Owners who keep more than one cat, and are out for much of the day, need an automatic cat feeder that serves wet or dry meals on time and shows who ate them. It stands on the kitchen floor. A face-recognition camera identifies each cat as it comes to eat, also in the dark, and the owner can see, hear and speak to the cat from a phone. The other meals stay covered and cool, and paws must not reach or advance them. A second cat must not push in from the side.

Owners wash the feeder under the tap, so whatever holds food or catches spills must come away from the electrics without tools.

The buyer moulds household plastics and wants to fill its own presses. The largest clamps with 3,500 kN. Assembly is by hand with screwdrivers, and nobody gauges or adjusts anything.

| Need | Target or limit |
|---|---|
| Volume | 30,000 a year |
| Meals | six of 200 ml, 1.2 kg in all |
| Access to the meal | at least 100 × 60 mm |
| Clear width for the eating cat's head | at least 140 mm |
| Next meal in place | within 3 s |
| Push on a trapped paw | at most 12 N |
| Cooling | food below 12 °C for 3 h in a 25 °C room |
| Size | at most 360 mm wide, 480 mm deep, 310 mm high |
| Mass without food | at most 2.3 kg |
| Supply | buyer's 5 V, 2 A adapter; 3.5 mm lead; straight USB-C plug, body 12.35 × 6.5 × 32 mm |
| Food contact | Regulation (EU) 10/2011 |
| Cost ex works | €38 |

## Design

**Six meals behind one opening**

Six fixed bowls under six lids would fit the footprint, but they need six lid drives, and one camera cannot watch six places at once. I turn the meals instead: six bowls on a round tray pass under a fixed cover with one opening. Camera and side guards then serve one spot.

The opening runs from 69.5 to 148.5 mm from the tray's axis and is about 119 mm wide. At 60° pitch this leaves about 10 mm between neighbouring bowls, so the ring is full. Inside it I keep a middle for drive and camera; outside it the saucer closes at 160 mm radius. A 320 mm disc has 0.080 m² of projected area, which at 35 MPa in the cavity asks for 2.8 MN of clamp. At 360 mm it would be 3.6 MN, more than the largest press has. So 320 mm it is, with cover and shell each in one shot of ABS.

Two guards stand 165 mm apart at their middles and reach 264 mm ahead of the axis. They are clear polycarbonate, which takes knocks, with a 5.5 mm rim round a 2.4 mm panel that thickens to 5.2 mm toward the post. Each plugs into a post on the cover and pulls out for washing.

**Everything electrical lifts out**

A motor under the shell would need a shaft through a floor that collects spills, and wiring up to the camera. I put motor, gears, boards and camera into one central controller. It drops into a well in the shell and locks with a 22° twist. Two lugs slide under ledges to solid stops, and a sprung tooth clicks behind each. One lug is shorter, so the controller enters one way only, and the stop sets the tray's angle without adjustment.

The head stays still and the tray turns round it. A drive ring runs on a fixed hollow post, and the head's harness climbs through that post. If the column turned with the tray, it would need a slip ring, which the €38 has no room for.

**A tray that a paw can't turn**

With 1.2 kg of food the moving mass is about 1.55 kg. It rests on a PET washer at about 40 mm radius: 15 N × 0.2 × 0.04 m = 0.12 N m. I allow 0.06 N m for a tray rubbing on its pads and 0.05 N m for starting, 0.23 N m in all.

A bought metal gearmotor would do, but price decides against it: a plain 370-size brushed motor with moulded gears costs less and fills the buyer's presses. A single-start worm on 40 teeth, 12 teeth on 48 and 15 teeth in a 75-tooth internal ring make 40 × 4 × 5 = 800 to 1. The motor's 4,400 rpm becomes 5.5 rpm, or 33°/s. At an estimated 34 % efficiency, 2 mN m × 800 × 0.34 gives 0.54 N m, twice the need. That efficiency depends on food-grade grease.

The worm's lead angle is atan(0.8 / 9.6) = 4.8°, so the tray cannot drive the motor. Spur gears alone would need a brake or a holding current. I leave out a slip clutch, because a cat would use it to reach the next meal.

The driver limits the motor to 0.39 A, which is 0.7 N m. At the ring's 37.5 mm pitch radius that is 19 N on a pinion tooth, and 19 / (6.5 × 1 × 0.29) = 10 MPa in PA6. A 2 N m shove on the tray makes 53 N and 28 MPa; harder ones must still be worked out. Acetal runs on nylon at every mesh. A stall signal at 0.29 A makes the processor stop and back off. Two slotted sensors read six flags under the ring; the wide flag covers both and marks home.

The tray only rests on the ring, out to about 53 mm, so that it lifts off for washing. A muzzle pressing 10 N at 105 mm makes 520 N mm about that edge, while the tray's own 0.28 kg holds with about 145 N mm: it rocks. Rollers under the rim would stop that, but they would sit in the spills and drag all the time. Eight fixed pads stand 1 mm under the rim instead and stop the tray at 1 / (150 − 53), or 0.6°.

**Cold and power**

Two half-ring ice boxes lie under the bowls with 215 g of freezer gel each. At about 300 kJ/kg that is 130 kJ, or 12 W over three hours. They are blow moulded in HDPE, which stays tough in the freezer. Two injected halves would need a long weld round the gel.

The USB-C socket faces down, 47 mm above the floor. The 32 mm plug leaves 15 mm for the lead's bend, and a channel under the shell takes the lead to the rear. A sleeve in the base plate holds the plug, so little of a sideways tug reaches the solder. Motor limit, sensors and head draw at most 0.39 + 0.05 + 1.0 = 1.44 A.

Camera module, motor, speaker, antenna, magnet, bronze bushes and standard screws are bought. The processor gives off about 1 W through a 3 W/mK pad into an aluminium spreader; the pad costs 0.00085 / (3 × 0.000081) = 3.5 K.

**Putting it together**

The gear train is built up in its frame and screwed under the drum's deck. Washer, pinion and drive ring go on from above, and the neck traps the ring. The drive board follows from the drum's open end. The head is filled from its open back, the harness is threaded down through the post, and rear shell and base plate close the controller. Feet click into the shell. Controller, ice boxes, tray and cover then go in from above, as the owner will do it. The cover hooks under the front lip and closes with one acetal latch at the rear. For service, screws open head and drum.

**Against the brief**

- Volume: met; moulded, blown, stamped and die-cut pieces suit 30,000 a year.
- Meals: six, and the drive carries 1.2 kg, but 200 ml isn't shown yet. Bowls 1 mm shallower would hold 197 ml to the lowest point of their rim, 3 ml too little. The last millimetre adds 55 cm² × 0.1 cm = 5.5 ml, which makes 202 ml and leaves 1.4 mm over the ice boxes, or 1.4 − (130 − 53) / 97 = 0.6 mm under a rocked tray. The filled volume and the bulge of a frozen box must still be checked.
- Access: met, 119 × 79 mm at the opening and about 115 × 71 mm at the bowl's rim.
- Head width: met, 165 − 5.5 = 159.5 mm between the guards' rims.
- Second cat: not shown; guard, tongue and post have to be worked out for a sideways push.
- Other meals: out of reach; the gap over the tray is 2 mm, or 3 mm when it rocks.
- Next meal: met, 60 / 33 = 1.8 s.
- Trapped paw: to be tested. The current limit gives 0.7 / 0.0695 = 10 N at the opening's inner edge and less further out, but the rotor's run-on adds to that, and 40 % efficiency would make it 12 N; the current limit may have to come down.
- Cooling: to be tested; the margin looks thin. Heat through the opening and the 2 mm walls must be worked out against the ice's 12 W; the shell may need insulation.
- Size: met, 320 mm wide, 431 mm deep from guards to latch, 275 mm high to the guards' tops.
- Mass: met by estimate, 2.0 kg.
- Supply: met, 1.44 A of 2 A, and the plug fits its sleeve.
- Washing: met for drips; cover, guards, tray, ice boxes and shell carry no electrics. The controller is only wiped, so a 5 mm rim round the tray's hub keeps about 10 ml of drips on the tray. It stands about 4 mm under the cover; a rocked tray lifts it by (53 + 54) / 97 = 1.1 mm. A larger spill there still reaches the controller, so the rim must grow or the ring be sealed at the neck.
- Food contact: migration to be tested on the tray.
- Cost: not costed. Plain motor, moulded gears and no slip ring serve it.
- Recognition and sound: to be tested with cats, also in the dark.
- Assembly: no adjusting, but worm, axle and bushes are pressed in and ice plugs and post caps welded; the buyer must be asked about tools for that.

Some weak spots remain. A rocked tray clears the cover's collar by an estimated 0.2 mm. Warp can take more than that, so the 2 mm gap above the tray must grow. The clicks let go at about 2 N m, so a clockwise shove of 2 / 0.105 = 19 N on a bowl could start to unlock the controller. While the cover is on, two ribs inside the dome stop the head after 0.8 mm at 38 mm from its axis, or 1.2°. The feet stand on a 148 mm square, and about 18 N on the front rim tips the empty feeder. The feet must move out past the ice boxes, whose dimples fit only the present sockets, with the front pair furthest forward; their places have to be worked out for a cat leaning there. The model that follows still lacks this change; it alters the moulds of shell, foot and ice box, so it holds up their release. With the cover off, only the current limit and the stall signal would protect fingers from a turning tray. A magnet glued into the dome therefore closes a Hall switch on the processor board, and the motor's signals pass only while it is closed. The magnet gives an estimated 10 mT there and the switch needs 5 mT at most; how far the cover tips before it opens is to be tested. The magnet fits either way up, so the switch must be a type that answers to both poles. Where they meet the dome's 2 mm wall, the ribs are up to 1.6 mm thick and the magnet's tube 1.7 mm, so sink marks may show outside; both must thin to about 1.2 mm there.

design.py (build123d, millimetres) builds the pieces and their assembly, and ends with product, the parts list, where each made piece names the folder of its shop programs. Its other words: bodies: what moves as one, the first standing still; joins: how the copies of a body hold; joints: a tree, each at 0 in the pose drawn; after: joints that move first; holds_by: the pair that keeps a setting, or hand, or load; stops: copies that meet at the end of a range; couples: gears, screws, belts and cables; cables: drawn only; order: each copy with the way it comes from, and how far; show: about six seconds of the product at work; in_place: wound, tied or threaded where it sits; limbs: a latch, tab or flap that bends as part of its piece; carries: the load of its use; yearly: how many are made in a year; spec: the ratings, loads, sizes and flows of such a product; turn: leaves its place by turning; drives: what moves each axis; tools: tool points with their payload. Part 1 of 3:

FILE: design.py
"""Carousel cat feeder: a six-bowl tray turns under a saucer cover, driven by a removable camera controller."""

import functools
from math import acos, cos, degrees, hypot, pi, radians, sin, tan

from build123d import *


def polar(radius, angle):
    return radius * cos(radians(angle)), radius * sin(radians(angle))


# ---- Moulding and fastening
WALL = 2.0
DRAFT = 1.0
FINE_DRAFT = 0.6  # ribs, bosses and bores
PLAY = 0.25  # a side, between mouldings
LARGE, SMALL = 2.9, 2.2  # thread-forming screws for housings and for boards
PILOT = {LARGE: 2.3, SMALL: 1.75}
CLEAR = {LARGE: 3.2, SMALL: 2.5}
BOSS = {LARGE: 6.4, SMALL: 4.8}
TOWER_D, TOWER_BORE, TOWER_CUP = 10.4, 6.7, 1.2  # hollow screw towers whose cups centre on the bosses

# ---- Saucer: heights from the seam between cover and shell
SEAM = 70
SAUCER_R = 160
COVER_LINE = ((SAUCER_R, 0), (157.5, 14), (150, 27.5), (138, 38), (122, 44), (102, 46), (80, 45.5), (44, 42.5))
COVER_WAYS = ((-0.05, 1), (-1, -0.1))
SHELL_DEPTH = 42
SHELL_LINE = ((104, -SHELL_DEPTH), (122, -40), (138, -34), (150, -24.5), (157.5, -12), (SAUCER_R, 0))
SHELL_WAYS = ((1, 0), (0.05, 1))
FLOOR = WALL - SHELL_DEPTH
LIP_H, LIP_R, LIP_TOP_R, LIP_BORE_R, LIP_PLAY = 5.5, 158.4, 157.8, 156.5, 0.35
KEY_ANGLES, KEY_SPAN, KEY_R = (226, 314), 16, 157.6
HOOK_W, HOOK_Z, HOOK_Y, HOOK_TEETH, HOOK_TOOTH_W = 18, (1, 2.8), -154.6, 6, 1.2  # it reaches 3.4 under the lip
FIN_X, FIN_W, FIN_PLAY = 14, 1.6, 0.15
FOOT_PITCH, FOOT_SEAT, FOOT_D, FOOT_TOP_D, PAD_T = 148, 2, 29.6, 15, 2
FOOT_H = SEAM - SHELL_DEPTH - FOOT_SEAT - PAD_T
FEET = [(x * FOOT_PITCH / 2, y * FOOT_PITCH / 2) for y in (-1, 1) for x in (-1, 1)]
STUD_D, STUD_L = 8, 12
STUD_STEP, STUD_BARB, STUD_BARB_W, STUD_SLIT = 9, 0.35, 4.4, 1.3  # the slit stud clicks over a step in its socket
ICE_SEAT, ICE_T, ICE_R, ICE_END, ICE_WALL, ICE_EDGE = -35, 19, (70, 135), 15, 1.3, 6
ICE_NECK_Y, ICE_NECK_D, ICE_NECK_L, DIMPLE_DRAFT = 102, 12, 7, 15
PANEL_R, PANEL_HALF, PANEL_DEPTH, PANEL_DRAFT = (85, 117), 44, 0.6, 55
WELL_R, WELL_TOP, LEAD_HOLE_D = 60, -28, 40
CORD_W, CORD_Y, CORD_NIBS = 4.2, (68, 140), (76, 84, 92, 100)  # a channel to the rear whose nibs pinch a 3.5 lead
STEADY_R, STEADY_GAP = 150.2, 1  # pads under the tray's rim

# ---- Cover
DOME_LINE = ((71.6, 48), (70, 78), (65, 101), (56, 117.5), (42, 130), (22, 138.3), (0, 141))
DOME_WAYS = ((-0.025, 1), (-1, 0))
CAMERA_Z, CAMERA_HOLE_D, FLAT_Y, FLAT_LEAN = 88, 61, -46.5, 2.5
EMBLEM = ((26, 51.6, 1.5), (41.5, 51.6, 3), (45, 55.5, 3), (45, 73.5, 2.5), (38.5, 73.5, 3.5), (34, 64, 20), (26, 55.8, 2))
PLINTH_Z, PLINTH_R, PLINTH_Y, PLINTH_WING, PLINTH_DRAFT = 50, 75, -52, (188, 43), 10
PLINTH_ROUND, PLINTH_CORNER = 1.2, 5
OPENING = ((0, -69.5), (17, -71), (33, -77.5), (46, -88.5), (55, -102), (59.3, -116), (57.3, -128), (50.5, -137), (39, -143), (21, -147.3), (0, -148.5))
COLLAR_DEPTH, COLLAR_ROUND, COLLAR_LIP = 5, 2.5, 0.8
GUARD_X = 82.5
RIB_OFFSETS, RIB_Z, RIB_W = (6.8, 9.8, 12.8), (40, 21), 1.7
CHEEK_OFFSET, CHEEK_Z, CHEEK_H = 3.9, (40, 33, 24), (3.5, 5.5)  # the outer one is taller, for the cover falls away there
POST_W, POST_L, POST_H, POST_WALL, POST_SINK, POST_SCREW_Y = 17, 36, 41, 1.8, 0.6, 9
POST_Z, POST_FLOOR = PLINTH_Z - POST_SINK, 3
POST_BOSS_Z, POST_PILOT_Z = 40.8, 42  # the bosses for the posts' screws end clear of a rocked tray
TONGUE_W, TONGUE_Z, TONGUE_Y = 8.6, (55, 86), (-20.5, 13)
GUARD_T, GUARD_RIM_T, GUARD_RIM_W = 2.4, 5.5, 3.2
GUARD_ROOT_T, GUARD_TAPER_Y, FINGER_T = 5.2, -150, 3.2  # the panel thickens toward its post
GUARD = ((-19, 88, 4), (-183, 225, 66), (-236, 181, 50), (-281, 84, 229), (-245, -25, 88), (-211, -58, 58), (-163, -59, 80), (-135, -45, 8),
         (-152, -11, 39), (-126, 36, 64), (-81, 48, 131), (-25, 48, 4), (-19, 53, 4))
LATCH_Y, LATCH_Z, LATCH_R, LATCH_L, LATCH_SWING = 164, 11, 3.2, 25, 92
KEEPER_Y, KEEPER_Z = 167, 5
LATCH_W, KEEPER_W, KEEPER_WALL, LUG_W, LATCH_PLAY = 44, 36, 1.9, 2.6, 0.3
LEDGE_Z = -LATCH_Z - KEEPER_Z - LATCH_PLAY
SNAP_X, SNAP_T, SNAP_SLOT, SNAP_BEND = (-13.5, 12.5), 3, 1.4, 2.9  # a leaf in the latch's bar
BARB_W, BARB_H, BARB_HOLD, BARB_LEAD = 4, 1.3, 50, 27  # it bends the leaf 1 mm, a strain of 0.8 %, and lets go at about 10 N on the latch's tip
LATCH_PIN_D, LATCH_PIN_L = 2, 8
COVER_TIP = 10
STAY_X, STAY_Y, STAY_Z, STAY_T = 32.2, -38, (124, 86), 1.6  # ribs in the dome, 0.8 beside the head
MAGNET_D, MAGNET_T, MAGNET_AT, MAGNET_Z = 6, 3, (-10.5, -1.5), 121  # over the Hall switch

# ---- Tray
STATIONS = 6
TRAY_GAP, TRAY_WALL, TRAY_RIM_Z, HUB_Z = 2, 1.8, 1.5, 32
BOWL_INSET, BOWL_FLOOR, BOWL_DRAFT, BOWL_ROUND = 1.5, -12.8, 3, 10
HUB_RIM_R, HUB_RIM_T, HUB_RIM_Z = 53, 1.2, 37
BOWL = (*OPENING[:6], (57, -126.5), (50, -134.5), (38.5, -139.5), (21, -143.5), (0, -145))
HEX_AF, HEX_H, HEX_PLAY = 88, 4.2, 0.3

# ---- Controller drum: heights from its underside
DRUM_Z = -36
DRUM_R, DECK_Z, RING_R, RING_Z = 56, 53.5, 55, 64
DECK_UNDER = DECK_Z - WALL
LUGS, LUG_SPAN, LUG_TRAIL, LUG_H, LOCK_TURN = {0: 59.5, 180: 58.3}, 16, -8, 3, 22  # bearing: radius
DETENT_X, DETENT_Y, DETENT_BEND = (33.4, 57.4), (-16.3, 1.7), 4.4  # the two tongues hold about 2 N m at 22 MPa
TOOTH_Y, TOOTH_L, TOOTH_H = -8.3, 5.2, 1.6
SPIGOT_R, SPIGOT_TOP, CABLE_HOLE_D = 18.5, 68.5, 18  # the head harness's plug passes the hole
WASHER_R, WASHER_T, WASHER_SINK = (38.4, 42.2), 1, 0.5
TRACK_Z = DECK_Z - WASHER_SINK + WASHER_T
BOSS_Z = 43.5
BASE_SCREWS = [polar(46, a) for a in (0, 90, 180, 270)]
NECK_SCREWS = [polar(13.8, a) for a in (90, 210, 330)]
FLAG_R, FLAG_SPAN, SENSOR_ANGLE, SENSOR_SPLIT = 47, 4, 225, 10
SENSOR_BOARD, SENSOR_BOARD_R, SENSOR_SCREWS = (29, 22), 36.8, ((-9.3, 7), (-9.3, -7))
DRIVE_BOARD, DRIVE_BOARD_Z, DRIVE_SCREWS = (46, 40), 21.5, ((-14, 0), (14, 0))  # it hangs under the gear frame, its sockets toward the drum's open end
DRIVE_RESTS = ((-14.5, -11), (0, 4.6))
BOARD_T = 1.2
GATE_FLAT = 0.4  # on a rim that sits in a recess, it makes room for the gate's stub
VENTS = (-30, -26, -22, 22, 26, 30)

# ---- Gear train, 40 x 4 x 5 = 800 to 1
RING_M, RING_TEETH, PINION_TEETH = 1, 75, 15
TRAIN_M, WHEEL_TEETH, SPUR_TEETH, SPUR_SHIFT, WORM_WHEEL_TEETH = 0.8, 48, 12, 0.3, 40
WORM_D, WORM_L, BACKLASH = 9.6, 14, 0.1  # lead angle 4.8 degrees: it locks itself; backlash off each wheel
OUTPUT_ANGLE = -40
OUTPUT = polar(RING_M * (RING_TEETH - PINION_TEETH) / 2, OUTPUT_ANGLE)
AXLE = (OUTPUT[0], OUTPUT[1] + TRAIN_M * (WHEEL_TEETH + SPUR_TEETH) / 2)
WORM_Y, WORM_Z = AXLE[1] + (TRAIN_M * WORM_WHEEL_TEETH + WORM_D) / 2, 36.5
WORM_WHEEL_W, SPUR_W, WHEEL_Z, WHEEL_W, PINION_Z, PINION_W = 5, 8, 40.5, 6, 55, 6.5
WHEEL_GATE, WHEEL_GATE_D = (0, 8), 2.4  # a pip on the output wheel's web keeps the gate's stub off the hub's thrust face
AXLE_D, AXLE_L, AXLE_Z = 3, 22, 29
JOURNAL_D, PIVOT_D, PIVOT_Z, WHEEL_AF, PINION_AF, GEAR_GRIP = 5, 4, 33.5, 6, 4, 0.06
BUSH_L, BUSH_WALL, BUSH_GRIP, END_PLAY = {PIVOT_D: 3, JOURNAL_D: 5}, 1.5, 0.08, 0.2  # ISO 2795
SHAFT_PLAY = 0.06  # off the diameters that run in the bushes
FRAME_Z, FRAME_SCREWS = 27.5, ((38, 25.5), (13, -43), (-3, -12))
FRAME = ((3, 39, 1.5), (32, 39, 5), (47, 24.5, 6.5), (37, 7, 8), (33, -25, 10), (17, -52, 6), (6.5, -46, 5), (6, -38, 8), (-6, -20, 8), (-18.5, -15, 4), (-18.5, 8, 4), (3, 8, 2))
MOTOR_X, MOTOR_D, MOTOR_L, MOTOR_BOSS_D, MOTOR_PITCH, MOTOR_SHAFT_D = 3, 24.4, 30.8, 6.4, 17, 2  # 370 can motor

# ---- Head: origin on the camera's axis over the column, z toward the cat, y up
HEAD_R, COLUMN_R, NECK_T = 32.5, 31, 2
HEAD_Z = CAMERA_Z - DRUM_Z
COLUMN_FOOT = SPIGOT_TOP + NECK_T - HEAD_Z
FACE_Z, FACE_R, FACE_SEAM = 42, 31.9, 32
WINDOW_D, WINDOW_T, LENS_RING_D, LENS_HOLE_D, LENS_WINDOW_D = 44.4, 1.4, 20.6, 18.6, 16.4
LIGHT_AT, MIC_AT, LIGHT_D, MIC_HOLE_D = (0, 25), (0, -25.5), 1.6, 2.2
GRILLE_Y, GRILLE, GRILLE_PITCH, GRILLE_D = -41, (3, 7), 1.9, 1.3
GRILLE_HOLES = [(GRILLE_PITCH * (i - (GRILLE[0] - 1) / 2), GRILLE_Y + GRILLE_PITCH * (j - (GRILLE[1] - 1) / 2)) for i in range(GRILLE[0]) for j in range(GRILLE[1])]
LENS_GASKET_BORE, LENS_GASKET_T = 7.6, 2
SPEAKER, SPEAKER_SEAT, GASKET_T, GASKET_WEB = (24, 16, 4), 24.5, 1, 3.1
LAMP_BOARD_R, LAMP_BOARD_Z, LAMP_HOLE_D = 28.2, 33.3, 15.4
FACE_SCREWS = ((-24.5, 0), (24.5, 0))
CAMERA_BOARD, CAMERA_BOARD_Z, CAMERA_PITCH, LENS_D, LENS_Z = 32, 16, 28, 14, 40.3
CAMERA_HOLES = [(x * CAMERA_PITCH / 2, y * CAMERA_PITCH / 2) for x, y in ((-1, 1), (1, -1), (1, 1), (-1, -1))]
MAIN_BOARD_R, MAIN_BOARD_FOOT, MAIN_BOARD_Z = 28, -37, 4.2
MAIN_SCREWS = [(x * 22, y * 11) for y in (1, -1) for x in (-1, 1)]
CROWN_SCREW, NECK_LUGS, NECK_LUG_T = (0, 27.5), ((-20, -44), (20, -44)), 3.6
CHIP_AT, CHIP_W, CHIP_T, THERMAL_PAD_T = (0, 7), 9, 0.9, 1
SPREADER_T, SPREADER_CROWN, SPREADER_FOOT_W, SPREADER_BEND = 0.8, (26, 24), 7, 45
SPREADER_RISE = CHIP_T + 0.85 * THERMAL_PAD_T
ANTENNA, ANTENNA_Y, ANTENNA_Z = (7, 20), -24, -28.5  # on the column's back wall, 30 behind the nearest board
BUTTON_AT, BUTTON_WELL = (10.5, 22.5), (7, 4, 2)  # pairing and reset, pressed with a pin
HALL_AT = (10.5, 23)  # on the processor board, under the cover's magnet

# ---- Plugs on the boards: ways, place, turn, side (1 on top)
SOCKET_PITCH, SOCKET_D, SOCKET_H, PLUG_H = 1.25, 4.25, 4.05, 7.3  # JST GH, top entry
DRIVE_SOCKETS = {"head": (9, (14, -8.5), 0, 1), "sensors": (4, (16, -15.5), 0, 1), "motor": (2, (17, 11), 0, 1)}
SENSOR_SOCKETS = {"sensors": (4, (-1, 0), 90, -1)}
MAIN_SOCKETS = {"head": (9, (17, -18), 0, 1), "lamps": (8, (15, -25.3), 0, 1), "speaker": (2, (21.5, -32.4), 0, 1)}
LAMP_SOCKETS = {"lamps": (8, (0, -21), 0, -1)}
FLAT_SOCKET_AT, RADIO_AT, RADIO_SOCKET_AT = (0, -12), (-16.8, -25), (-10.9, -20.6)
USB_H, USB_PLUG = 7, (13.4, 7.4)  # USB-C: room for a 12.35 x 6.5 plug body
USB_MOUTH_Z = DRIVE_BOARD_Z - BOARD_T - USB_H  # 47 over the floor: a straight plug of 32 and the bend of its lead
MIC_D, MIC_H = 4, 1.5


# ---------------------------------------------------------------- features that many pieces share
def slope(length, angle=DRAFT):
    return abs(length) * tan(radians(angle))


def peg(d, z0, z1, at=((0, 0),), draft=FINE_DRAFT, mode=Mode.ADD):
    """Round features, d across at z0, that narrow by their draft toward z1."""
    radii = (d / 2, d / 2 - tan(radians(draft)) * abs(z1 - z0))
    with Locations(*[(x, y, (z0 + z1) / 2) for x, y in at]):
        if draft:
            Cone(*radii[::1 if z1 > z0 else -1], abs(z1 - z0), mode=mode)
        else:
            Cylinder(d / 2, abs(z1 - z0), mode=mode)


def hole(d, z0, z1, at=((0, 0),), draft=0, lead=0):
    """Holes from a mouth at z0 to z1, with a lead-in chamfer."""
    peg(d, z0, z1, at, draft, Mode.SUBTRACT)
    if lead:
        peg(d + 2 * lead, z0, z0 + (lead + 0.1) * (1 if z1 > z0 else -1), at, 45, Mode.SUBTRACT)


def pilots(screw, mouth, floor, at):
    """Pilot holes for thread-forming screws; the deep ones taper about their size."""
    draft = FINE_DRAFT * (abs(floor - mouth) > 9)
    hole(PILOT[screw] + slope(floor - mouth, draft), mouth, floor, at, draft, 0.3)


def screw_bosses(screw, root, tip, floor, at):
    """Bosses from root to tip, with pilot holes from the tip to floor."""
    peg(BOSS[screw], tip, root, at, -FINE_DRAFT)
    pilots(screw, tip, floor, at)


def bush_seat(bore, top, bottom):
    """A seat with a shoulder for one of the output shaft's bushes."""
    hole(bore + 2 * BUSH_WALL - BUSH_GRIP, top, top - BUSH_L[bore], [OUTPUT], lead=0.3)
    hole(bore + 1.2, top - BUSH_L[bore], bottom, [OUTPUT], -2)


def towers(z0, z1, at, screw=LARGE):
    """Hollow towers from a plate's outer face z0 to the end of the mating boss at z1; the screw sits inside."""
    peg(TOWER_D, z0, z1 + TOWER_CUP, at)
    peg(TOWER_BORE, z1 - WALL, z0, at, -FINE_DRAFT, Mode.SUBTRACT)
    hole(BOSS[screw] + 0.2, z1 + TOWER_CUP, z1, at, lead=0.4)
    hole(CLEAR[screw], z1, z1 - WALL, at)


def outline(corners):
    """A flat outline through corners (x, y) or (x, y, radius)."""
    area = sum(a[0] * b[1] - a[1] * b[0] for a, b in zip(corners, (*corners[1:], corners[0])))
    with BuildSketch() as flat:
        Polygon(*[c[:2] for c in corners[::1 if area > 0 else -1]], align=None)
        for x, y, radius in (c for c in corners if len(c) > 2):
            fillet(flat.vertices().sort_by_distance((x, y, 0))[0], radius)
    return flat.sketch


def oblong(width, height, radius=0, at=(0, 0)):
    return outline([(at[0] + x * width / 2, at[1] + y * height / 2, radius)[:3 if radius else 2] for x, y in ((-1, -1), (1, -1), (1, 1), (-1, 1))])


def hexagon(flats, radius=0):
    return outline([(*polar(flats / 2 / cos(pi / 6), 60 * k), radius)[:3 if radius else 2] for k in range(6)])


def prism(flat, z0, z1, draft=0, mode=Mode.ADD, plane=Plane.XY):
    """Extrudes a flat outline from z0 to z1; it narrows by its draft on the way."""
    extrude(plane.offset(z0) * flat, abs(z1 - z0), dir=plane.z_dir * (1 if z1 > z0 else -1), taper=draft, mode=mode)


def radial(angle):
    """The upright plane through the z axis at this bearing."""
    return Plane((0, 0, 0), (*polar(1, angle), 0), (*polar(1, angle - 90), 0))


def lathe(corners, start=0, span=360, mode=Mode.ADD):
    """Revolves an (r, z) outline about the z axis."""
    revolve(radial(start) * outline(corners), Axis.Z, span, mode=mode)


def band(r0, r1, z0, z1, start=0, span=360, draft=0, mode=Mode.ADD):
    """A ring or a sector of one, which thins by its draft from z0 to z1."""
    lean = slope(z1 - z0, draft)
    lathe(((r0, z0), (r1, z0), (r1 - lean, z1), (r0 + lean, z1)), start, span, mode)


def curve(points, ways=None, inset=0):
    """A spline through points, closed if it has no end directions, moved by inset to its left."""
    line = Edge.make_spline([Vector(*p) for p in points], ways and [Vector(*w) for w in ways], periodic=not ways)
    if not inset:
        return line
    steps = [k / 36 for k in range(37 if ways else 36)]
    moved = [line @ t + Vector(0, 0, 1).cross(line % t) * inset for t in steps]
    return Edge.make_spline(moved, ways and [Vector(*w) for w in ways], periodic=not ways)


@functools.cache
def turned(points, ways, inset, base):
    """The solid of revolution between a curve and the level base."""
    line = curve(points, ways, inset)
    outer, inner = sorted((line @ 0, line @ 1), key=lambda p: -p.X)
    corners = [outer, Vector(outer.X, base), Vector(0, base), Vector(0, inner.Y), inner]
    edges = [Edge.make_line(a, b) for a, b in zip(corners, corners[1:]) if (a - b).length > 1e-4]
    return Solid.revolve(radial(100) * Face(Wire([line, *edges])), 360, Axis.Z)


def hollowed(outer, inner, end=0):
    """The wall between two bodies, open at their common lowest (0) or highest (-1) level face."""
    mouths = [body.faces().filter_by(Plane.XY).sort_by(Axis.Z)[end] for body in (outer, inner)]
    rim = Face(mouths[0].outer_wire(), [mouths[1].outer_wire()])
    return Solid(Shell([rim, *[face for body, mouth in zip((outer, inner), mouths) for face in body.faces() if face != mouth]]))


def oval(inset, z, half):
    """The outline of the feeding opening or of a bowl, moved inward, at height z."""
    points = [(x, y) for x, y in half[::-1]] + [(-x, y) for x, y in half[1:-1]]
    return Pos(0, 0, z) * Wire([curve(points, inset=inset or 1e-3)])


def oval_prism(inset, z0, z1, draft, half=OPENING):
    """The opening's or a bowl's shape, inset at z0, narrowing by its draft toward z1."""
    return Solid.make_loft([oval(inset, z0, half), oval(inset + abs(z1 - z0) * tan(radians(draft)), z1, half)], ruled=True)


def gear_outline(module, teeth, turn=0, shift=0, tip=1, root=1.25, thin=BACKLASH):
    """Involute teeth of 20 degrees, one of them at the bearing turn; thin comes off each tooth's thickness."""
    pitch, angle = module * teeth / 2, radians(20)
    base, r1, r0 = pitch * cos(angle), pitch + (tip + shift) * module, pitch - (root - shift) * module
    involute = lambda a: tan(a) - a
    half = lambda r: degrees((module * (pi / 2 + 2 * shift * tan(angle)) - thin) / 2 / pitch + involute(angle) - involute(acos(min(base / r, 1))))
    low = max(base, r0)
    flank = (low, (low + r1) / 2, r1)
    edges = []
    for k in range(teeth):
        at, then = turn + 360 * k / teeth, turn + 360 * (k + 1) / teeth
        up, down = [polar(r, at - half(r)) for r in flank], [polar(r, at + half(r)) for r in flank[::-1]]
        gap = [down[-1], *([polar(r0, at + half(r0)), polar(r0, then - half(r0))] if r0 < base else []), polar(low, then - half(low))]
        edges += [Edge.make_three_point_arc(*up), Edge.make_line(up[-1], down[0]), Edge.make_three_point_arc(*down), *map(Edge.make_line, gap, gap[1:])]
    return Face(Wire(edges))


# ---------------------------------------------------------------- bottom shell, feet and ice boxes
def shell_body(inset=0):
    return turned(SHELL_LINE, SHELL_WAYS, inset, 1 if inset else 0)


def make_bottom_shell():
    seat, ledge = DRUM_Z, DRUM_Z + LUG_H + PLAY
    with BuildPart() as room:
        add(shell_body(WALL))
        lathe(((LIP_BORE_R - 0.2, -12), (SAUCER_R, -12), (SAUCER_R, 2), (LIP_BORE_R, 2), (LIP_BORE_R, 0)), mode=Mode.SUBTRACT)
        split(bisect_by=Plane.XY, keep=Keep.BOTTOM)
    with BuildPart() as ribs:  # they carry and locate the ice boxes
        for k in range(8):
            side = ((WELL_R + 1, -SHELL_DEPTH), (SAUCER_R, -SHELL_DEPTH), (SAUCER_R, -7), (154, -7), (147, -21), (ICE_R[1] + 1, -27.5), (ICE_R[1] + 0.6, ICE_SEAT), (WELL_R + 1, ICE_SEAT))
            with BuildPart() as rib:
                prism(outline(side), -1, 1, plane=radial(45 * k))
                prism(outline(((-0.8, -SHELL_DEPTH), (0.8, -SHELL_DEPTH), (0.42, -7), (-0.42, -7))), 0, SAUCER_R, plane=radial(45 * k + 90), mode=Mode.INTERSECT)
            with BuildPart():  # a pad that steadies an unevenly loaded tray
                pad = TRAY_RIM_Z - STEADY_GAP
                prism(outline(((STEADY_R - 1, -26), (LIP_BORE_R + 0.5, -26), (LIP_BORE_R + 0.5, pad), (STEADY_R, pad, 0.5))), -1, 1, plane=radial(45 * k))
                prism(outline(((-0.85, -26), (0.85, -26), (0.57, pad, 0.3), (-0.57, pad, 0.3))), 0, SAUCER_R, plane=radial(45 * k + 90), mode=Mode.INTERSECT)
        prism(oblong(CORD_W + 2 * WALL, CORD_Y[1] - CORD_Y[0] + 2 * WALL, 3, (0, sum(CORD_Y) / 2)), -SHELL_DEPTH, ICE_SEAT, DRAFT)
        add(shell_body(WALL / 2), mode=Mode.INTERSECT)
    with BuildPart() as channel:  # for the lead
        prism(oblong(CORD_W, CORD_Y[1] - CORD_Y[0], 1.5, (0, sum(CORD_Y) / 2)), -SHELL_DEPTH - 1, ICE_SEAT - WALL, DRAFT)
        peg(2.8, ICE_SEAT, -SHELL_DEPTH - 1, [((-1) ** k * (CORD_W / 2 + 0.3), y) for k, y in enumerate(CORD_NIBS)], DRAFT, Mode.SUBTRACT)
    with BuildPart() as shell:
        add(hollowed(shell_body(), room.part, -1))
        add(ribs.part)
        add(channel.part, mode=Mode.SUBTRACT)
        lathe(((LIP_BORE_R, 0), (LIP_R, 0), (LIP_TOP_R, LIP_H - 0.4), (LIP_TOP_R - 0.4, LIP_H), (LIP_BORE_R + 0.06, LIP_H)))
        for angle in KEY_ANGLES:  # pockets for the cover's keys
            lathe(((KEY_R, 0.4), (SAUCER_R, 0.4), (SAUCER_R, LIP_H), (KEY_R - 0.1, LIP_H)), angle - KEY_SPAN / 2, KEY_SPAN, Mode.SUBTRACT)
        prism(oblong(HOOK_W + 2 * PLAY, 6, at=(0, -LIP_R)), TRAY_RIM_Z - STEADY_GAP, HOOK_Z[1] + 0.45, mode=Mode.SUBTRACT)  # window for the cover's hook
        for x in (-FIN_X, FIN_X):  # slots for the cover's fins
            prism(oblong(FIN_W + 2 * FIN_PLAY, 6, at=(x, -LIP_R)), 0.4, LIP_H, -FINE_DRAFT, Mode.SUBTRACT)
        # Keeper, cored from below; the latch's barb clicks behind its outer wall
        half, catch = KEEPER_W / 2, KEEPER_Y - KEEPER_WALL
        keeper = outline(((-half, LIP_BORE_R + 0.2), (half, LIP_BORE_R + 0.2), (half, KEEPER_Y, 1), (-half, KEEPER_Y, 1)))
        prism(keeper, 0, KEEPER_Z, DRAFT)
        prism(keeper, 0, -KEEPER_Z, DRAFT)
        prism(outline(((catch + 0.5, -KEEPER_Z), (KEEPER_Y + 0.5, -KEEPER_Z), (KEEPER_Y + 0.5, 0.6 - KEEPER_Z))), -half, half, mode=Mode.SUBTRACT, plane=Plane.YZ)
        prism(outline(((WALL - half, 159.6), (0, 160.4), (half - WALL, 159.6), (half - WALL, catch), (WALL - half, catch))), -KEEPER_Z, KEEPER_Z - WALL, DRAFT, Mode.SUBTRACT)
        # Foot sockets
        sole, crown = -SHELL_DEPTH - FOOT_SEAT, -28.8
        peg(FOOT_TOP_D, sole, FLOOR - 1, FEET, -DRAFT)
        peg(STUD_D + 6.4, FLOOR - 1, crown, FEET, 5)
        hole(STUD_D, sole, sole + STUD_STEP, FEET, FINE_DRAFT, 0.6)
        hole(STUD_D + 1.2, crown, sole + STUD_STEP - 0.1, FEET, DRAFT)
        # Well and twist lock for the controller
        band(WELL_R, WELL_R + 1.7, FLOOR, WELL_TOP, draft=FINE_DRAFT)
        band(DETENT_X[0] - 2.6, DETENT_X[0] - 1.2, FLOOR, seat, draft=FINE_DRAFT)
        hole(LEAD_HOLE_D, FLOOR, -SHELL_DEPTH)
        for angle in (45, 90, 135, 225, 270, 315):  # ribs that centre the drum and carry its wall
            guide = ((DRUM_R - 5, FLOOR), (WELL_R + 0.8, FLOOR), (WELL_R + 0.8, WELL_TOP), (DRUM_R + 2, WELL_TOP), (DRUM_R + PLAY + 0.1, WELL_TOP - 3), (DRUM_R + PLAY, seat), (DRUM_R - 4, seat))
            prism(outline(guide), -0.7, 0.7, plane=radial(angle))
        (x0, x1), (y0, y1) = DETENT_X, DETENT_Y
        band(LUGS[180] + PLAY, WELL_R + 0.8, FLOOR, WELL_TOP, 183 + LUG_TRAIL - LOCK_TURN, 1.5, FINE_DRAFT)  # bars the longer lug from this side
        for angle in LUGS:
            trail, turn = angle + LUG_TRAIL, Plane.XY.rotated((0, 0, angle))
            band(DRUM_R + 0.3, WELL_R, -SHELL_DEPTH, FLOOR, trail - 9.5, LUG_SPAN + 9.5, mode=Mode.SUBTRACT)  # window under the ledge
            for edge, way in ((y0, -1), (y1, 1)):  # slots with round ends beside the tongue
                prism(oblong(x1 - x0 - 1.5, 1.4, 0.6, ((x0 + x1 - 1.5) / 2, edge + way * 0.7)), -SHELL_DEPTH, FLOOR, mode=Mode.SUBTRACT, plane=turn)
            tip = ((x1 - 2.6, y0 - 1.4), (x1 - 1, y0 - 1.4), (x1 + 0.5, y1 + 1.4), (x1 - 2.6, y1 + 1.4))
            prism(outline(tip), -SHELL_DEPTH, FLOOR, mode=Mode.SUBTRACT, plane=turn)
            prism(outline(((x1 - 4.5, y0), (x1 - 1.5, y0), (x1, TOOTH_Y - TOOTH_L), (x1, TOOTH_Y), (x1 - 4.5, TOOTH_Y))), -SHELL_DEPTH, FLOOR, plane=turn)
            tooth = ((TOOTH_Y - TOOTH_L, FLOOR), (TOOTH_Y, FLOOR), (TOOTH_Y - 0.1, seat), (TOOTH_Y - 1.25, seat + TOOTH_H), (TOOTH_Y - 1.75, seat + TOOTH_H), (TOOTH_Y - 4.5, seat - 0.2))
            prism(outline(tooth), DRUM_R - 0.3, x1, plane=Plane.YZ.rotated((0, 0, angle)))
            band(DRUM_R + 0.5, WELL_R + 0.8, ledge, ledge + WALL, trail + 1.2, LUG_SPAN - 0.7)
            for start in (trail + LUG_SPAN, trail - LOCK_TURN - 1.8):  # stops at both ends of the turn
                band(DRUM_R + 0.5, WELL_R + 0.8, FLOOR, ledge + WALL, start, 1.8)
    return shell.part


def foot_body(inset=0):
    line = ((FOOT_D / 2, 0), (12.9, FOOT_H / 2), (FOOT_TOP_D / 2, FOOT_H))
    with BuildPart() as body:
        with BuildSketch(Plane.XZ):
            with BuildLine():
                side = ThreePointArc(*[(r - inset, min(z, FOOT_H - inset)) for r, z in line])
                Polyline(side @ 1, (0, FOOT_H - inset), (0, 0), side @ 0)
            make_face()
        revolve(axis=Axis.Z)
    return body.part


def make_foot():
    top, step, core = FOOT_H + STUD_L, FOOT_H + STUD_STEP, STUD_D / 2 - 0.4
    barb = STUD_D / 2 - slope(STUD_STEP, FINE_DRAFT) + STUD_BARB
    with BuildPart() as foot:
        add(foot_body())
        add(foot_body(WALL), mode=Mode.SUBTRACT)
        lathe(((0, FOOT_H), (core, FOOT_H), (core - 0.1, step), (core - 0.6, top, 0.6), (0, top)))
        ribs = [polar(STUD_D / 2 - 1, side + turn) for side in (0, 180) for turn in (-52, 0, 52)]
        peg(2, FOOT_H, step - 2, ribs)
        peg(2 - 2 * slope(STUD_STEP - 2, FINE_DRAFT), step - 2, step, ribs, 15)
        with BuildPart():  # barbs
            lathe(((0, step), (barb, step), (barb - 0.02, step + 0.5), (core - 0.6, top - 0.5), (0, top - 0.5)))
            prism(oblong(2 * STUD_D, STUD_BARB_W), step, top, DRAFT, Mode.INTERSECT)
        hole(4, top, FOOT_H, draft=DRAFT)
        prism(oblong(STUD_SLIT, 2 * STUD_D), FOOT_H, top, -FINE_DRAFT, Mode.SUBTRACT)
    return foot.part


def make_foot_pad():
    mouth = FOOT_D / 2 - WALL
    with BuildPart() as pad:
        lathe(((0, 0), (FOOT_D / 2 - 0.5, 0, 0.8), (FOOT_D / 2 - 0.5, PAD_T), (mouth + 0.3, PAD_T), (mouth + 0.15, PAD_T + 3), (mouth - 0.7, PAD_T + 3.6), (mouth - 2, PAD_T + 3.6), (mouth - 2.2, PAD_T), (0, PAD_T)))
    return pad.part


def ice_plan(inset):
    with BuildSketch() as plan:
        Circle(ICE_R[1] - inset)
        Circle(ICE_R[0] + inset, mode=Mode.SUBTRACT)
        split(bisect_by=Plane.YZ.offset(ICE_END + inset))
        fillet(plan.vertices(), 14 - inset)
        with Locations((ICE_R[1] + 9, 0)):
            Circle(16 + inset, mode=Mode.SUBTRACT)  # finger notch
        fillet(plan.vertices().filter_by(lambda v: v.X > ICE_R[1] - 15), 12 - inset)
    return plan.sketch.face()


@functools.cache
def ice_body(inset=0):
    """The ice box about its middle plane, less inset all round."""
    half, dimples = ICE_T / 2, [(x, y) for x, y in FEET if x > 0]
    with BuildPart() as box:
        top = ice_plan(inset + slope(half - inset, 2))
        loft([Pos(0, 0, inset - half) * top, ice_plan(inset), Pos(0, 0, half - inset) * top], ruled=True)
        fillet([e for f in box.faces().filter_by(Plane.XY) for e in f.edges()], ICE_EDGE - inset)
        for way, d, depth in ((1, 17, 3), (-1, 19, 7.2)):  # dimples; the lower ones sit over the foot sockets
            peg(d + 2 * inset / cos(radians(DIMPLE_DRAFT)) - 2 * slope(inset, DIMPLE_DRAFT), way * (half - inset), way * (half - depth - inset), dimples, DIMPLE_DRAFT, Mode.SUBTRACT)
        rims = lambda: box.edges().filter_by(GeomType.CIRCLE).filter_by(lambda e: e.is_closed)
        floors = rims().filter_by(lambda e: abs(e.arc_center.Z) < half - inset - 1)
        fillet(floors, 1.2 + inset)
        fillet(rims().filter_by(lambda e: abs(e.arc_center.Z) > half - inset - 0.01), 2.4 - inset)
        grow = slope(inset, (90 - PANEL_DRAFT) / 2)
        with BuildSketch() as panel:  # sunk panel for the instructions
            Circle(PANEL_R[1] + grow)
            Circle(PANEL_R[0] - grow, mode=Mode.SUBTRACT)
            add(oblong(ICE_R[1], 2 * (PANEL_HALF + grow), at=(ICE_R[1] / 2, 0)), mode=Mode.INTERSECT)
            fillet(panel.vertices(), 4 + grow)
        prism(panel.sketch, half - inset, half - inset - PANEL_DEPTH, PANEL_DRAFT, Mode.SUBTRACT)
        with Locations(Plane.YZ.offset(ICE_END - ICE_NECK_L)):
            peg(ICE_NECK_D - 2 * inset, 0, ICE_NECK_L + 6, [(ICE_NECK_Y, 0)], 0)
    return box.part


def make_ice_box():
    mouth_up = Rot(0, 90, 0)
    with BuildPart() as box:
        add(mouth_up.inverse() * hollowed(mouth_up * ice_body(), mouth_up * ice_body(ICE_WALL), -1))
    return box.part


def make_ice_plug():
    bore = ICE_NECK_D / 2 - ICE_WALL
    with BuildPart() as plug:
        lathe(((0, -1.5), (ICE_NECK_D / 2, -1.5), (ICE_NECK_D / 2, 0), (bore, 0), (bore, 2.6), (bore - 0.4, 3.2), (bore - 1.3, 3.2), (bore - 1.4, 0), (0, 0)))
    return plug.part


def make_coolant():
    with BuildPart() as gel:  # the top of the box stays empty for freezing
        add(ice_body(ICE_WALL))
        split(bisect_by=Plane.XY.offset(4), keep=Keep.BOTTOM)
        split(bisect_by=Plane.YZ.offset(ICE_END + ICE_WALL + 0.5))
    return gel.part


# ---------------------------------------------------------------- cover, posts, guards and latch
def cover_body(inset=0):
    return turned(COVER_LINE, COVER_WAYS, inset, -2 if inset else 0)


def dome_flat(inset=0):
    """The dome's flat front; its origin is the middle of the camera hole."""
    return Plane((0, FLAT_Y, CAMERA_Z), (1, 0, 0), (0, -cos(radians(FLAT_LEAN)), sin(radians(FLAT_LEAN)))).offset(-inset)


@functools.cache
def dome_body(inset=0):
    """The dome on its plinth, less inset all round."""
    foot = 38 - inset
    spread = slope(PLINTH_Z - foot, PLINTH_DRAFT) - inset
    with BuildPart() as dome:
        add(turned(DOME_LINE, DOME_WAYS, inset, PLINTH_Z - 5))
        split(bisect_by=dome_flat(inset), keep=Keep.BOTTOM)
        if not inset:
            fillet(dome.faces().filter_by(GeomType.PLANE).sort_by(Axis.Y)[0].edges().filter_by(GeomType.LINE, reverse=True), 2)
        with BuildSketch() as ring:
            Circle(PLINTH_R + spread)
            split(bisect_by=Plane.XZ.offset(spread - PLINTH_Y), keep=Keep.BOTTOM)
            if not inset:
                fillet(ring.vertices(), PLINTH_CORNER)
        for plan in (ring.sketch, oblong(PLINTH_WING[0] + 2 * spread, PLINTH_WING[1] + 2 * spread, 7 - inset)):
            with BuildPart() as step:
                prism(plan, foot, PLINTH_Z - inset, PLINTH_DRAFT)
                if not inset:
                    fillet(step.faces().sort_by(Axis.Z)[-1].edges(), PLINTH_ROUND)
    return dome.part


def on_cover(x, z):
    """The point of the cover's front slope at x and height z."""
    line = curve(COVER_LINE, COVER_WAYS)
    radius = min((line @ (k / 600) for k in range(300)), key=lambda p: abs(p.Y - z))
    return Vector(x, -(radius.X ** 2 - x ** 2) ** 0.5, radius.Y)


def rib_arc(x):
    return Edge.make_three_point_arc(*[on_cover(x, z) for z in (RIB_Z[0], sum(RIB_Z) / 2, RIB_Z[1])])


@functools.cache
def rib_patch():
    """Grip ribs beside the opening; two taller cheeks among them hold the guard's lower edge both ways."""
    with BuildPart() as patch:
        for x in [GUARD_X + way * offset for offset in RIB_OFFSETS for way in (-1, 1)]:
            arc = rib_arc(x)
            sunk = [arc @ t + (arc.arc_center - arc @ t).normalized() * depth for t, depth in ((0, 0.3), (0.5, 0.3), (1, 0.8))]
            with BuildPart() as rib:
                with BuildSketch(Plane.YZ.offset(x)):
                    SlotArc(Edge.make_three_point_arc(*[(p.Y, p.Z) for p in sunk]), 2.4)
                extrude(amount=RIB_W / 2, both=True)
                fillet([e for f in rib.faces().filter_by(Plane.YZ) for e in f.edges()], 0.7)
        for x, height in zip((GUARD_X - CHEEK_OFFSET, GUARD_X + CHEEK_OFFSET), CHEEK_H):
            arc = Edge.make_three_point_arc(*[on_cover(x, z) for z in CHEEK_Z])
            bulge = Edge.make_three_point_arc(*[arc @ t + (arc @ t - arc.arc_center).normalized() * up for t, up in ((0, -0.5), (0.5, height), (1, -0.5))])
            hub, r = bulge.arc_center, bulge.radius
            start = Plane(hub, (1, 0, 0), bulge % 0)
            side = 1 if start.y_dir.dot(bulge @ 0 - hub) > 0 else -1
            section = outline(((-1.3, side * (r - height - 1.5)), (1.3, side * (r - height - 1.5)), (0.8, side * r, 0.5), (-0.8, side * r, 0.5)))
            revolve(start * section, Axis(hub, (1, 0, 0)), degrees(bulge.length / r))
    return patch.part


def roof_point(along, up):
    """(y, z) along and above the back of the latch when it is swung fully out."""
    (y0, z0), (y1, z1) = polar(along, LATCH_SWING - 90), polar(LATCH_R + 0.05 + up, LATCH_SWING)
    return LATCH_Y + y0 + y1, LATCH_Z + z0 + z1


def lug_face():
    """The inner face of the right latch lug; it leans by its draft."""
    return Plane((KEEPER_W / 2 - LUG_W, LATCH_Y, LATCH_Z), (0, 1, 0), (cos(radians(DRAFT)), 0, -sin(radians(DRAFT))))


@functools.cache
def latch_lug():
    """The latch's right lug, under a roof that stops its swing."""
    with BuildPart() as lug:
        prism(outline(((154, LATCH_Z - 3.6), (LATCH_Y + 2.8, LATCH_Z - 3.6, 2.8), roof_point(2.2, 0.7), roof_point(-10, 0.7))), KEEPER_W / 2 - LUG_W - 1, KEEPER_W / 2, plane=Plane.YZ)
        prism(outline([roof_point(along, up) for along, up in ((-11, 0), (3, 0), (3, 1.4), (-11, 1.4))]), KEEPER_W / 2 - LUG_W - 1, LATCH_W / 2, FINE_DRAFT, plane=Plane.YZ)
        split(bisect_by=lug_face())
        add(cover_body(WALL / 2), mode=Mode.SUBTRACT)
        with Locations(Plane.YZ):
            hole(LATCH_PIN_D + 0.2, KEEPER_W / 2, 0, [(LATCH_Y, LATCH_Z)], lead=0.3)
    return lug.part


def cover_room():
    with BuildPart() as room:
        add(cover_body(WALL))
        with BuildPart(mode=Mode.SUBTRACT):  # collar under the opening
            add(oval_prism(-WALL - 0.9, 50, 5, DRAFT))
            add(cover_body(COLLAR_DEPTH), mode=Mode.SUBTRACT)
        add(dome_body(WALL))
        split(bisect_by=Plane.XY)
    return room.part


def make_cover():
    with BuildPart() as skin:
        add(cover_body())
        add(dome_body())
        add(rib_patch())
        add(mirror(rib_patch(), Plane.YZ, mode=Mode.PRIVATE))
    with BuildPart() as cover:
        add(hollowed(skin.part, cover_room()))
        add(oval_prism(-0.6, 50, -5, DRAFT), mode=Mode.SUBTRACT)
        lower, *_, upper = cover.edges(Select.LAST).filter_by(lambda e: e.length > 250).sort_by(Axis.Z)
        fillet(upper, COLLAR_ROUND)
        fillet(cover.edges().sort_by_distance(lower @ 0.3)[0], COLLAR_LIP)  # where a paw could be caught
        lathe(((156, -1), (LIP_R + LIP_PLAY + 0.1, -1), (LIP_TOP_R + LIP_PLAY - 0.1, LIP_H + 0.6), (156, LIP_H + 0.6)), mode=Mode.SUBTRACT)  # rebate for the shell's lip
        with Locations(Plane.XZ):
            hole(CAMERA_HOLE_D + 0.6, 3.5 - FLAT_Y, -6 - FLAT_Y, [(0, CAMERA_Z)], 3)
        for way in (-1, 1):
            prism(outline([(way * x, z - CAMERA_Z, r) for x, z, r in EMBLEM]), 1, -0.5, mode=Mode.SUBTRACT, plane=dome_flat())
            prism(oblong(POST_W - 0.4, POST_L - 0.4, 2.3, (way * GUARD_X, 0)), PLINTH_Z, POST_Z, mode=Mode.SUBTRACT)
        screws = [(x * GUARD_X, y * POST_SCREW_Y) for x in (-1, 1) for y in (-1, 1)]
        peg(BOSS[LARGE] - 0.4, POST_BOSS_Z, POST_Z - 0.5, screws, -FINE_DRAFT)
        pilots(LARGE, POST_Z, POST_PILOT_Z, screws)
        for angle in KEY_ANGLES:  # keys that clock the cover
            lathe(((SAUCER_R - 1, 0.8), (KEY_R + 0.4, 0.8), (KEY_R + 0.2, LIP_H + 0.8), (SAUCER_R - 1.5, LIP_H + 0.8)), angle - KEY_SPAN / 2 + 0.3, KEY_SPAN - 0.6)
        # Front hook, about which the cover tips, and the fins that guide it meanwhile
        for x in (-FIN_X, FIN_X):
            prism(outline(((-158.6, 0.8), (-155.9, 0.8), (-155.7, 12), (-156.9, 12))), x - FIN_W / 2, x + FIN_W / 2, plane=Plane.YZ)
        hook = ((0.9 - SAUCER_R, HOOK_Z[0]), (HOOK_Y - 0.8, HOOK_Z[0] + 0.1), (HOOK_Y, HOOK_Z[0] + 0.5), (HOOK_Y, HOOK_Z[1] - 0.6), (HOOK_Y - 0.6, HOOK_Z[1] - 0.35), (0.9 - SAUCER_R, HOOK_Z[1]))
        rib = ((1.4 - SAUCER_R, LIP_H + 0.35), (HOOK_Y + 0.05, LIP_H + 0.5), (HOOK_Y + 0.25, 17.5), (HOOK_Y - 0.6, 17.5), (1.6 - SAUCER_R, LIP_H + 1))
        for k in range(HOOK_TEETH):  # each tooth lies under a thin rib, which stiffens the rim and leaves no sink
            x = (HOOK_W - HOOK_TOOTH_W) * (k / (HOOK_TEETH - 1) - 0.5)
            prism(outline(hook), x - HOOK_TOOTH_W / 2, x + HOOK_TOOTH_W / 2, plane=Plane.YZ)
            with BuildPart():
                prism(outline(rib), x - 1, x + 1, plane=Plane.YZ)
                prism(oblong(HOOK_TOOTH_W, 12, at=(x, HOOK_Y)), LIP_H, 18, -FINE_DRAFT, Mode.INTERSECT)
        prism(oblong(KEEPER_W + 2 * PLAY, 12, at=(0, SAUCER_R)), 0, LIP_H + 0.6, mode=Mode.SUBTRACT)  # notch over the keeper
        add(latch_lug())
        add(mirror(latch_lug(), Plane.YZ, mode=Mode.PRIVATE))
        with BuildPart():  # inside the dome: ribs that keep the head from turning, and a tube for the magnet
            for way in (-1, 1):
                prism(oblong(40, STAY_T, at=(way * (STAY_X + 20), STAY_Y)), *STAY_Z, FINE_DRAFT)
            peg(MAGNET_D + 2, MAGNET_Z, 141, [MAGNET_AT], -FINE_DRAFT)
            add(dome_body(WALL / 2), mode=Mode.INTERSECT)
        hole(MAGNET_D + 0.1, MAGNET_Z, MAGNET_Z + MAGNET_T, [MAGNET_AT], lead=0.2)
        hole(MAGNET_D - 0.8, MAGNET_Z + MAGNET_T, 138.2, [MAGNET_AT], FINE_DRAFT)
    return cover.part


def make_post():
    slot = [z - POST_Z for z in TONGUE_Z]
    inside = (POST_W - 2 * POST_WALL, POST_L - 2 * POST_WALL)
    with BuildPart() as post:
        prism(oblong(POST_W, POST_L, 2.6), POST_H, 0, FINE_DRAFT)
        prism(oblong(*inside, 1), POST_H, POST_FLOOR, FINE_DRAFT, Mode.SUBTRACT)
        prism(oblong(inside[0] + 1.2, inside[1] + 1.2, 1.5), POST_H, POST_H - WALL, mode=Mode.SUBTRACT)
        for way in (-1, 1):  # guides and a step for the end of the guard's tongue
            guide = outline(((TONGUE_W / 2 + 0.1, -0.9), (POST_W / 2 - 1, -0.9), (POST_W / 2 - 1, 0.9), (TONGUE_W / 2 + 0.1, 0.9)))
            prism(Pos(0, 3) * Rot(0, 0, 90 - 90 * way) * guide, POST_FLOOR - 0.5, 18, FINE_DRAFT)
        prism(oblong(POST_W - 2.4, 1.4, at=(0, 3)), POST_FLOOR - 0.5, slot[0])
        prism(oblong(TONGUE_W + 0.4, slot[1] - slot[0] + 0.2, 0.5, (0, sum(slot) / 2 + 0.1)), POST_L / 2 - 3, POST_L / 2 + 1, mode=Mode.SUBTRACT, plane=Plane.XZ)
        hole(CLEAR[LARGE], 0, POST_FLOOR, [(0, -POST_SCREW_Y), (0, POST_SCREW_Y)])
    return post.part


def make_post_cap():
    with BuildPart() as cap:
        prism(oblong(POST_W - 2 * POST_WALL + 1, POST_L - 2 * POST_WALL + 1, 1.4), 0, WALL)
        chamfer(cap.faces().sort_by(Axis.Z)[-1].edges(), 0.4)
        for k in range(-2, 4):  # chevron ribs
            y = 4.6 * k - 2.3
            prism(outline(((-5.2, y), (0, y - 1.8), (5.2, y), (5.2, y + 1.8), (0, y), (-5.2, y + 1.8))), WALL, WALL + 0.5)
    return cap.part


def make_guard():
    """Flat in XY: x runs from the front to the post, y is up."""
    (y0, y1), (z0, z1), wall = TONGUE_Y, TONGUE_Z, POST_WALL - POST_L / 2
    with BuildPart() as guard:
        with BuildSketch() as rim:
            add(outline(GUARD))
            offset(amount=-GUARD_RIM_W, mode=Mode.SUBTRACT)
        extrude(amount=GUARD_RIM_T / 2, both=True)
        fillet([e for f in guard.faces().filter_by(Plane.XY) for e in f.edges()], 1.2)
        with BuildPart():
            with BuildSketch():
                add(outline(GUARD))
                offset(amount=-GUARD_RIM_W / 2)
            extrude(amount=GUARD_ROOT_T / 2, both=True)
            half = ((y0 + 1, GUARD_ROOT_T / 2), (GUARD_TAPER_Y, GUARD_T / 2, 5000), (-270, GUARD_T / 2))
            prism(outline((*half, *[(c[0], -c[1], *c[2:]) for c in half[::-1]])), -220, 70, mode=Mode.INTERSECT, plane=Plane.XZ)
        # Ribbed tongue, with a sprung finger whose barb clicks behind the post's front wall and lets go at a pull of about 17 N
        finger = z1 - FINGER_T
        tongue = ((y0 - 1.5, z0), (y1 - 1, z0), (y1, z0 + 1), (y1, z1 - 1), (y1 - 1, z1), (wall + 4.5, z1), (wall + 1.6, z1 + 1), (wall + 1.1, z1 + 1), (wall + 0.1, z1),
                  (wall - 1.4, z1), (wall - 1.4, finger), (y1 - 4, finger), (y1 - 4, finger - 1.6), (y0 - 1.5, finger - 1.6))
        for way in (-1, 1):
            prism(outline(tongue), 0, way * TONGUE_W / 2, DRAFT)
            for k in range(1, 6):
                prism(oblong(y1 - y0 - 5, 2.2, 1, ((y0 + y1) / 2, z0 - 1.1 + k * (finger + 0.6 - z0) / 6)), way * TONGUE_W / 2, way * GUARD_T / 2, DRAFT, Mode.SUBTRACT)
    return guard.part

def make_latch():
    """About its pin, which lies along x; it hangs toward -z."""
    side = ((-LATCH_R, LATCH_R, LATCH_R - 0.1), (-LATCH_R, 4 - LATCH_L), (0.6, -LATCH_L, 1), (LATCH_R, 3 - LATCH_L, 2), (LATCH_R, LATCH_R, LATCH_R - 0.1))
    gap, (root, tip), under = KEEPER_W / 2 + PLAY, SNAP_X, LEDGE_Z - SNAP_T
    loop = ((-LATCH_W / 2, 5), (-LATCH_W / 2, -LATCH_L - 1, 4), (LATCH_W / 2, -LATCH_L - 1, 4), (LATCH_W / 2, 5), (gap, 5), (gap, LEDGE_Z, 0.6),
            (tip + SNAP_SLOT, LEDGE_Z), (tip + SNAP_SLOT, under - SNAP_SLOT, 0.6), (root, under - SNAP_SLOT, 0.6), (root, under, 0.6), (tip, under), (tip, LEDGE_Z), (-gap, LEDGE_Z, 0.6), (-gap, 5))
    hold, lead, foot = (BARB_H + 0.2) / tan(radians(BARB_HOLD)), (BARB_H + 0.2) / tan(radians(BARB_LEAD)), LEDGE_Z - 0.2
    with BuildPart() as latch:
        for way in (-1, 1):
            prism(outline(loop), 0, way * LATCH_R, DRAFT, plane=Plane.XZ)
        prism(outline(side), -LATCH_W, LATCH_W, mode=Mode.INTERSECT, plane=Plane.YZ)
        prism(outline(((-0.2 - lead, foot), (0.2 + hold, foot), (0.2, LEDGE_Z + BARB_H), (-0.2, LEDGE_Z + BARB_H))), tip - BARB_W - 0.2, tip - 0.2, plane=Plane.YZ)  # barb
        for way in (-1, 1):
            prism(oblong(4.6, 3.4, 1, (way * KEEPER_W / 2, under - 0.7)), LATCH_R, WALL - LATCH_R, DRAFT, Mode.SUBTRACT, Plane.XZ)  # the corners are cored from behind
            with Locations(Plane.YZ):
                hole(LATCH_PIN_D - 0.06, way * LATCH_W / 2, 0, lead=0.3)
    return latch.part


# ---------------------------------------------------------------- tray
def tray_body(inset=0):
    line = curve(COVER_LINE, COVER_WAYS, COLLAR_DEPTH + TRAY_GAP)
    points = (*[tuple(line @ (k / 12))[:2] for k in range(11)], (60, 34.2), (52, HUB_Z))
    return turned(points, (COVER_WAYS[0], (-1, 0)), inset, BOWL_FLOOR - 8)


def bowl_body(grow=0):
    with BuildPart() as bowl:
        add(oval_prism(BOWL_INSET - grow - slope(6, BOWL_DRAFT), 45, BOWL_FLOOR - grow, BOWL_DRAFT, BOWL))
        fillet(bowl.faces().sort_by(Axis.Z)[0].edges(), BOWL_ROUND + grow)
    return bowl.part


def tray_face(inset, edge):
    """All that lies under the tray's top face and its six bowls, less inset."""
    with BuildPart() as face:
        add(tray_body(inset), rotation=(0, 0, 20))  # its seam lies between two bowls, so each rim is one edge to round
        with PolarLocations(0, STATIONS):
            add(bowl_body(inset), mode=Mode.SUBTRACT)
        fillet([e for e in face.edges() if e.length > 250 and e.geom_type == GeomType.BSPLINE and abs((e @ 0).Z - (e @ 0.3).Z) + abs((e @ 0).Z - (e @ 0.6).Z) > 2], edge)
    return face.part


def make_tray():
    """It stands on the drive ring. Two last meals, or a cat's muzzle, rock it by 0.6 degrees at most, until its rim meets a pad in the shell."""
    seat = DRUM_Z + RING_Z
    with BuildPart() as tray:
        add(hollowed(tray_face(0, TRAY_WALL + 0.4), tray_face(TRAY_WALL, 0.4)))
        band(150, SAUCER_R, BOWL_FLOOR - 10, TRAY_RIM_Z, mode=Mode.SUBTRACT)
        prism(hexagon(HEX_AF + 2 * HEX_PLAY + 2 * TRAY_WALL, 6), seat, HUB_Z - 0.8, -DRAFT)
        prism(hexagon(HEX_AF + 2 * HEX_PLAY, 4.3), seat, HUB_Z + 2, DRAFT, Mode.SUBTRACT)
        inner = HEX_AF / 2 + HEX_PLAY + TRAY_WALL / 2
        fin = ((inner, HUB_Z - 0.6), (inner, seat), (RING_R + 0.6, seat), (RING_R + 0.8, seat - 4), (RING_R + 3, seat - 9), (RING_R + 5, seat - 9), (RING_R + 10, HUB_Z + 4.3), (RING_R + 5, HUB_Z + 1.2), (RING_R, HUB_Z - 0.6))
        for k in range(STATIONS):  # a fin behind each bowl leads the tray onto the ring and stands on its rim
            prism(outline(fin), -0.6, 0.6, plane=radial(30 + 360 * k / STATIONS))
        band(HUB_RIM_R, HUB_RIM_R + HUB_RIM_T, HUB_Z - 0.9, HUB_RIM_Z, draft=FINE_DRAFT)  # keeps drips off the controller
    return tray.part


# ---------------------------------------------------------------- controller drum and drive
SENSOR_PLACE = Rot(0, 0, SENSOR_ANGLE) * Pos(SENSOR_BOARD_R, 0, DECK_UNDER - BOARD_T)
SENSOR_BOSSES = [tuple((SENSOR_PLACE * Pos(x, y)).position)[:2] for x, y in SENSOR_SCREWS]


def make_drum():
    with BuildPart() as drum:
        peg(2 * DRUM_R, 0, DECK_Z, draft=DRAFT)
        fillet(drum.edges().sort_by(Axis.Z)[-1], 0.8)
        hole(2 * (DRUM_R - WALL), 0, DECK_UNDER, draft=DRAFT, lead=0.4)
        for angle, tip in LUGS.items():
            lathe(((DRUM_R - 1, 0), (tip, 0), (tip, LUG_H - 0.6), (tip - 0.6, LUG_H), (DRUM_R - 1, LUG_H)), angle + LUG_TRAIL, LUG_SPAN)
        # Deck: labyrinth rib, washer groove and the fixed centre post
        band(51.1, 52.6, DECK_Z, DECK_Z + 3, draft=DRAFT)
        band(WASHER_R[0] - 0.2, WASHER_R[1] + 0.2, DECK_Z - WASHER_SINK, DECK_Z, mode=Mode.SUBTRACT)
        peg(2 * SPIGOT_R, DECK_Z, SPIGOT_TOP)
        chamfer(drum.edges().sort_by(Axis.Z)[-1], 0.4)
        hole(2 * SPIGOT_R - 3.4, SPIGOT_TOP, DECK_Z, draft=FINE_DRAFT)
        peg(BOSS[LARGE] - 0.2, SPIGOT_TOP, DECK_Z, NECK_SCREWS, -FINE_DRAFT)
        pilots(LARGE, SPIGOT_TOP, DECK_Z, NECK_SCREWS)
        hole(CABLE_HOLE_D, DECK_Z, DECK_UNDER, lead=0.5)
        # Bearings of the gear train, screw bosses and the sensors' window
        peg(JOURNAL_D + 2 * (BUSH_WALL + WALL), DECK_UNDER, WHEEL_Z + WHEEL_W + END_PLAY, [OUTPUT], 5)
        peg(JOURNAL_D + 2 * (BUSH_WALL + WALL), DECK_Z, PINION_Z - END_PLAY, [OUTPUT])
        bush_seat(JOURNAL_D, PINION_Z - END_PLAY, WHEEL_Z + WHEEL_W)
        spur_top = WORM_Z + WORM_WHEEL_W / 2 + SPUR_W + 0.3
        peg(AXLE_D + 3.6, DECK_UNDER, spur_top, [AXLE])
        hole(AXLE_D + 0.1, spur_top, AXLE_Z + AXLE_L + 0.3, [AXLE], lead=0.4)
        screw_bosses(LARGE, DECK_UNDER, BOSS_Z, DECK_UNDER + 0.5, [*BASE_SCREWS, *FRAME_SCREWS])
        peg(BOSS[SMALL], DECK_Z, DECK_Z + 5.2, SENSOR_BOSSES)
        pilots(SMALL, DECK_UNDER, DECK_Z + 4, SENSOR_BOSSES)
        band(FLAG_R - 3.6, FLAG_R + 3.7, DECK_UNDER, DECK_Z, SENSOR_ANGLE - 9, 18, mode=Mode.SUBTRACT)
    return drum.part


def make_base_plate():
    rim = DRUM_R - WALL - 0.2
    with BuildPart() as plate:
        peg(2 * rim, 0, WALL, draft=DRAFT)
        prism(oblong(2 * GATE_FLAT, rim, at=(rim, 0)), 0, WALL, mode=Mode.SUBTRACT)
        towers(0, BOSS_Z, BASE_SCREWS)
        # A sleeve holds the lead's plug and the socket's nose, so that a tug doesn't reach the solder
        roof, lean = USB_MOUTH_Z + 0.3, 2 * slope(USB_MOUTH_Z, FINE_DRAFT)
        prism(oblong(USB_PLUG[0] + lean + 3.2, USB_PLUG[1] + lean + 3.2, 3), 0, roof + 1.6, FINE_DRAFT)
        prism(oblong(USB_PLUG[0] + lean, USB_PLUG[1] + lean, 1.5), 0, roof, FINE_DRAFT, Mode.SUBTRACT)
        prism(oblong(9.4, 3.6, 1.6), roof, roof + 1.6, mode=Mode.SUBTRACT)
        prism(oblong(10.6, 4.8, 2.2), roof + 1.6, roof + 0.9, 45, Mode.SUBTRACT)
        for x in VENTS:  # air inlets
            prism(oblong(1.6, 18, 0.7, (x, 0)), 0, WALL, mode=Mode.SUBTRACT)
    return plate.part
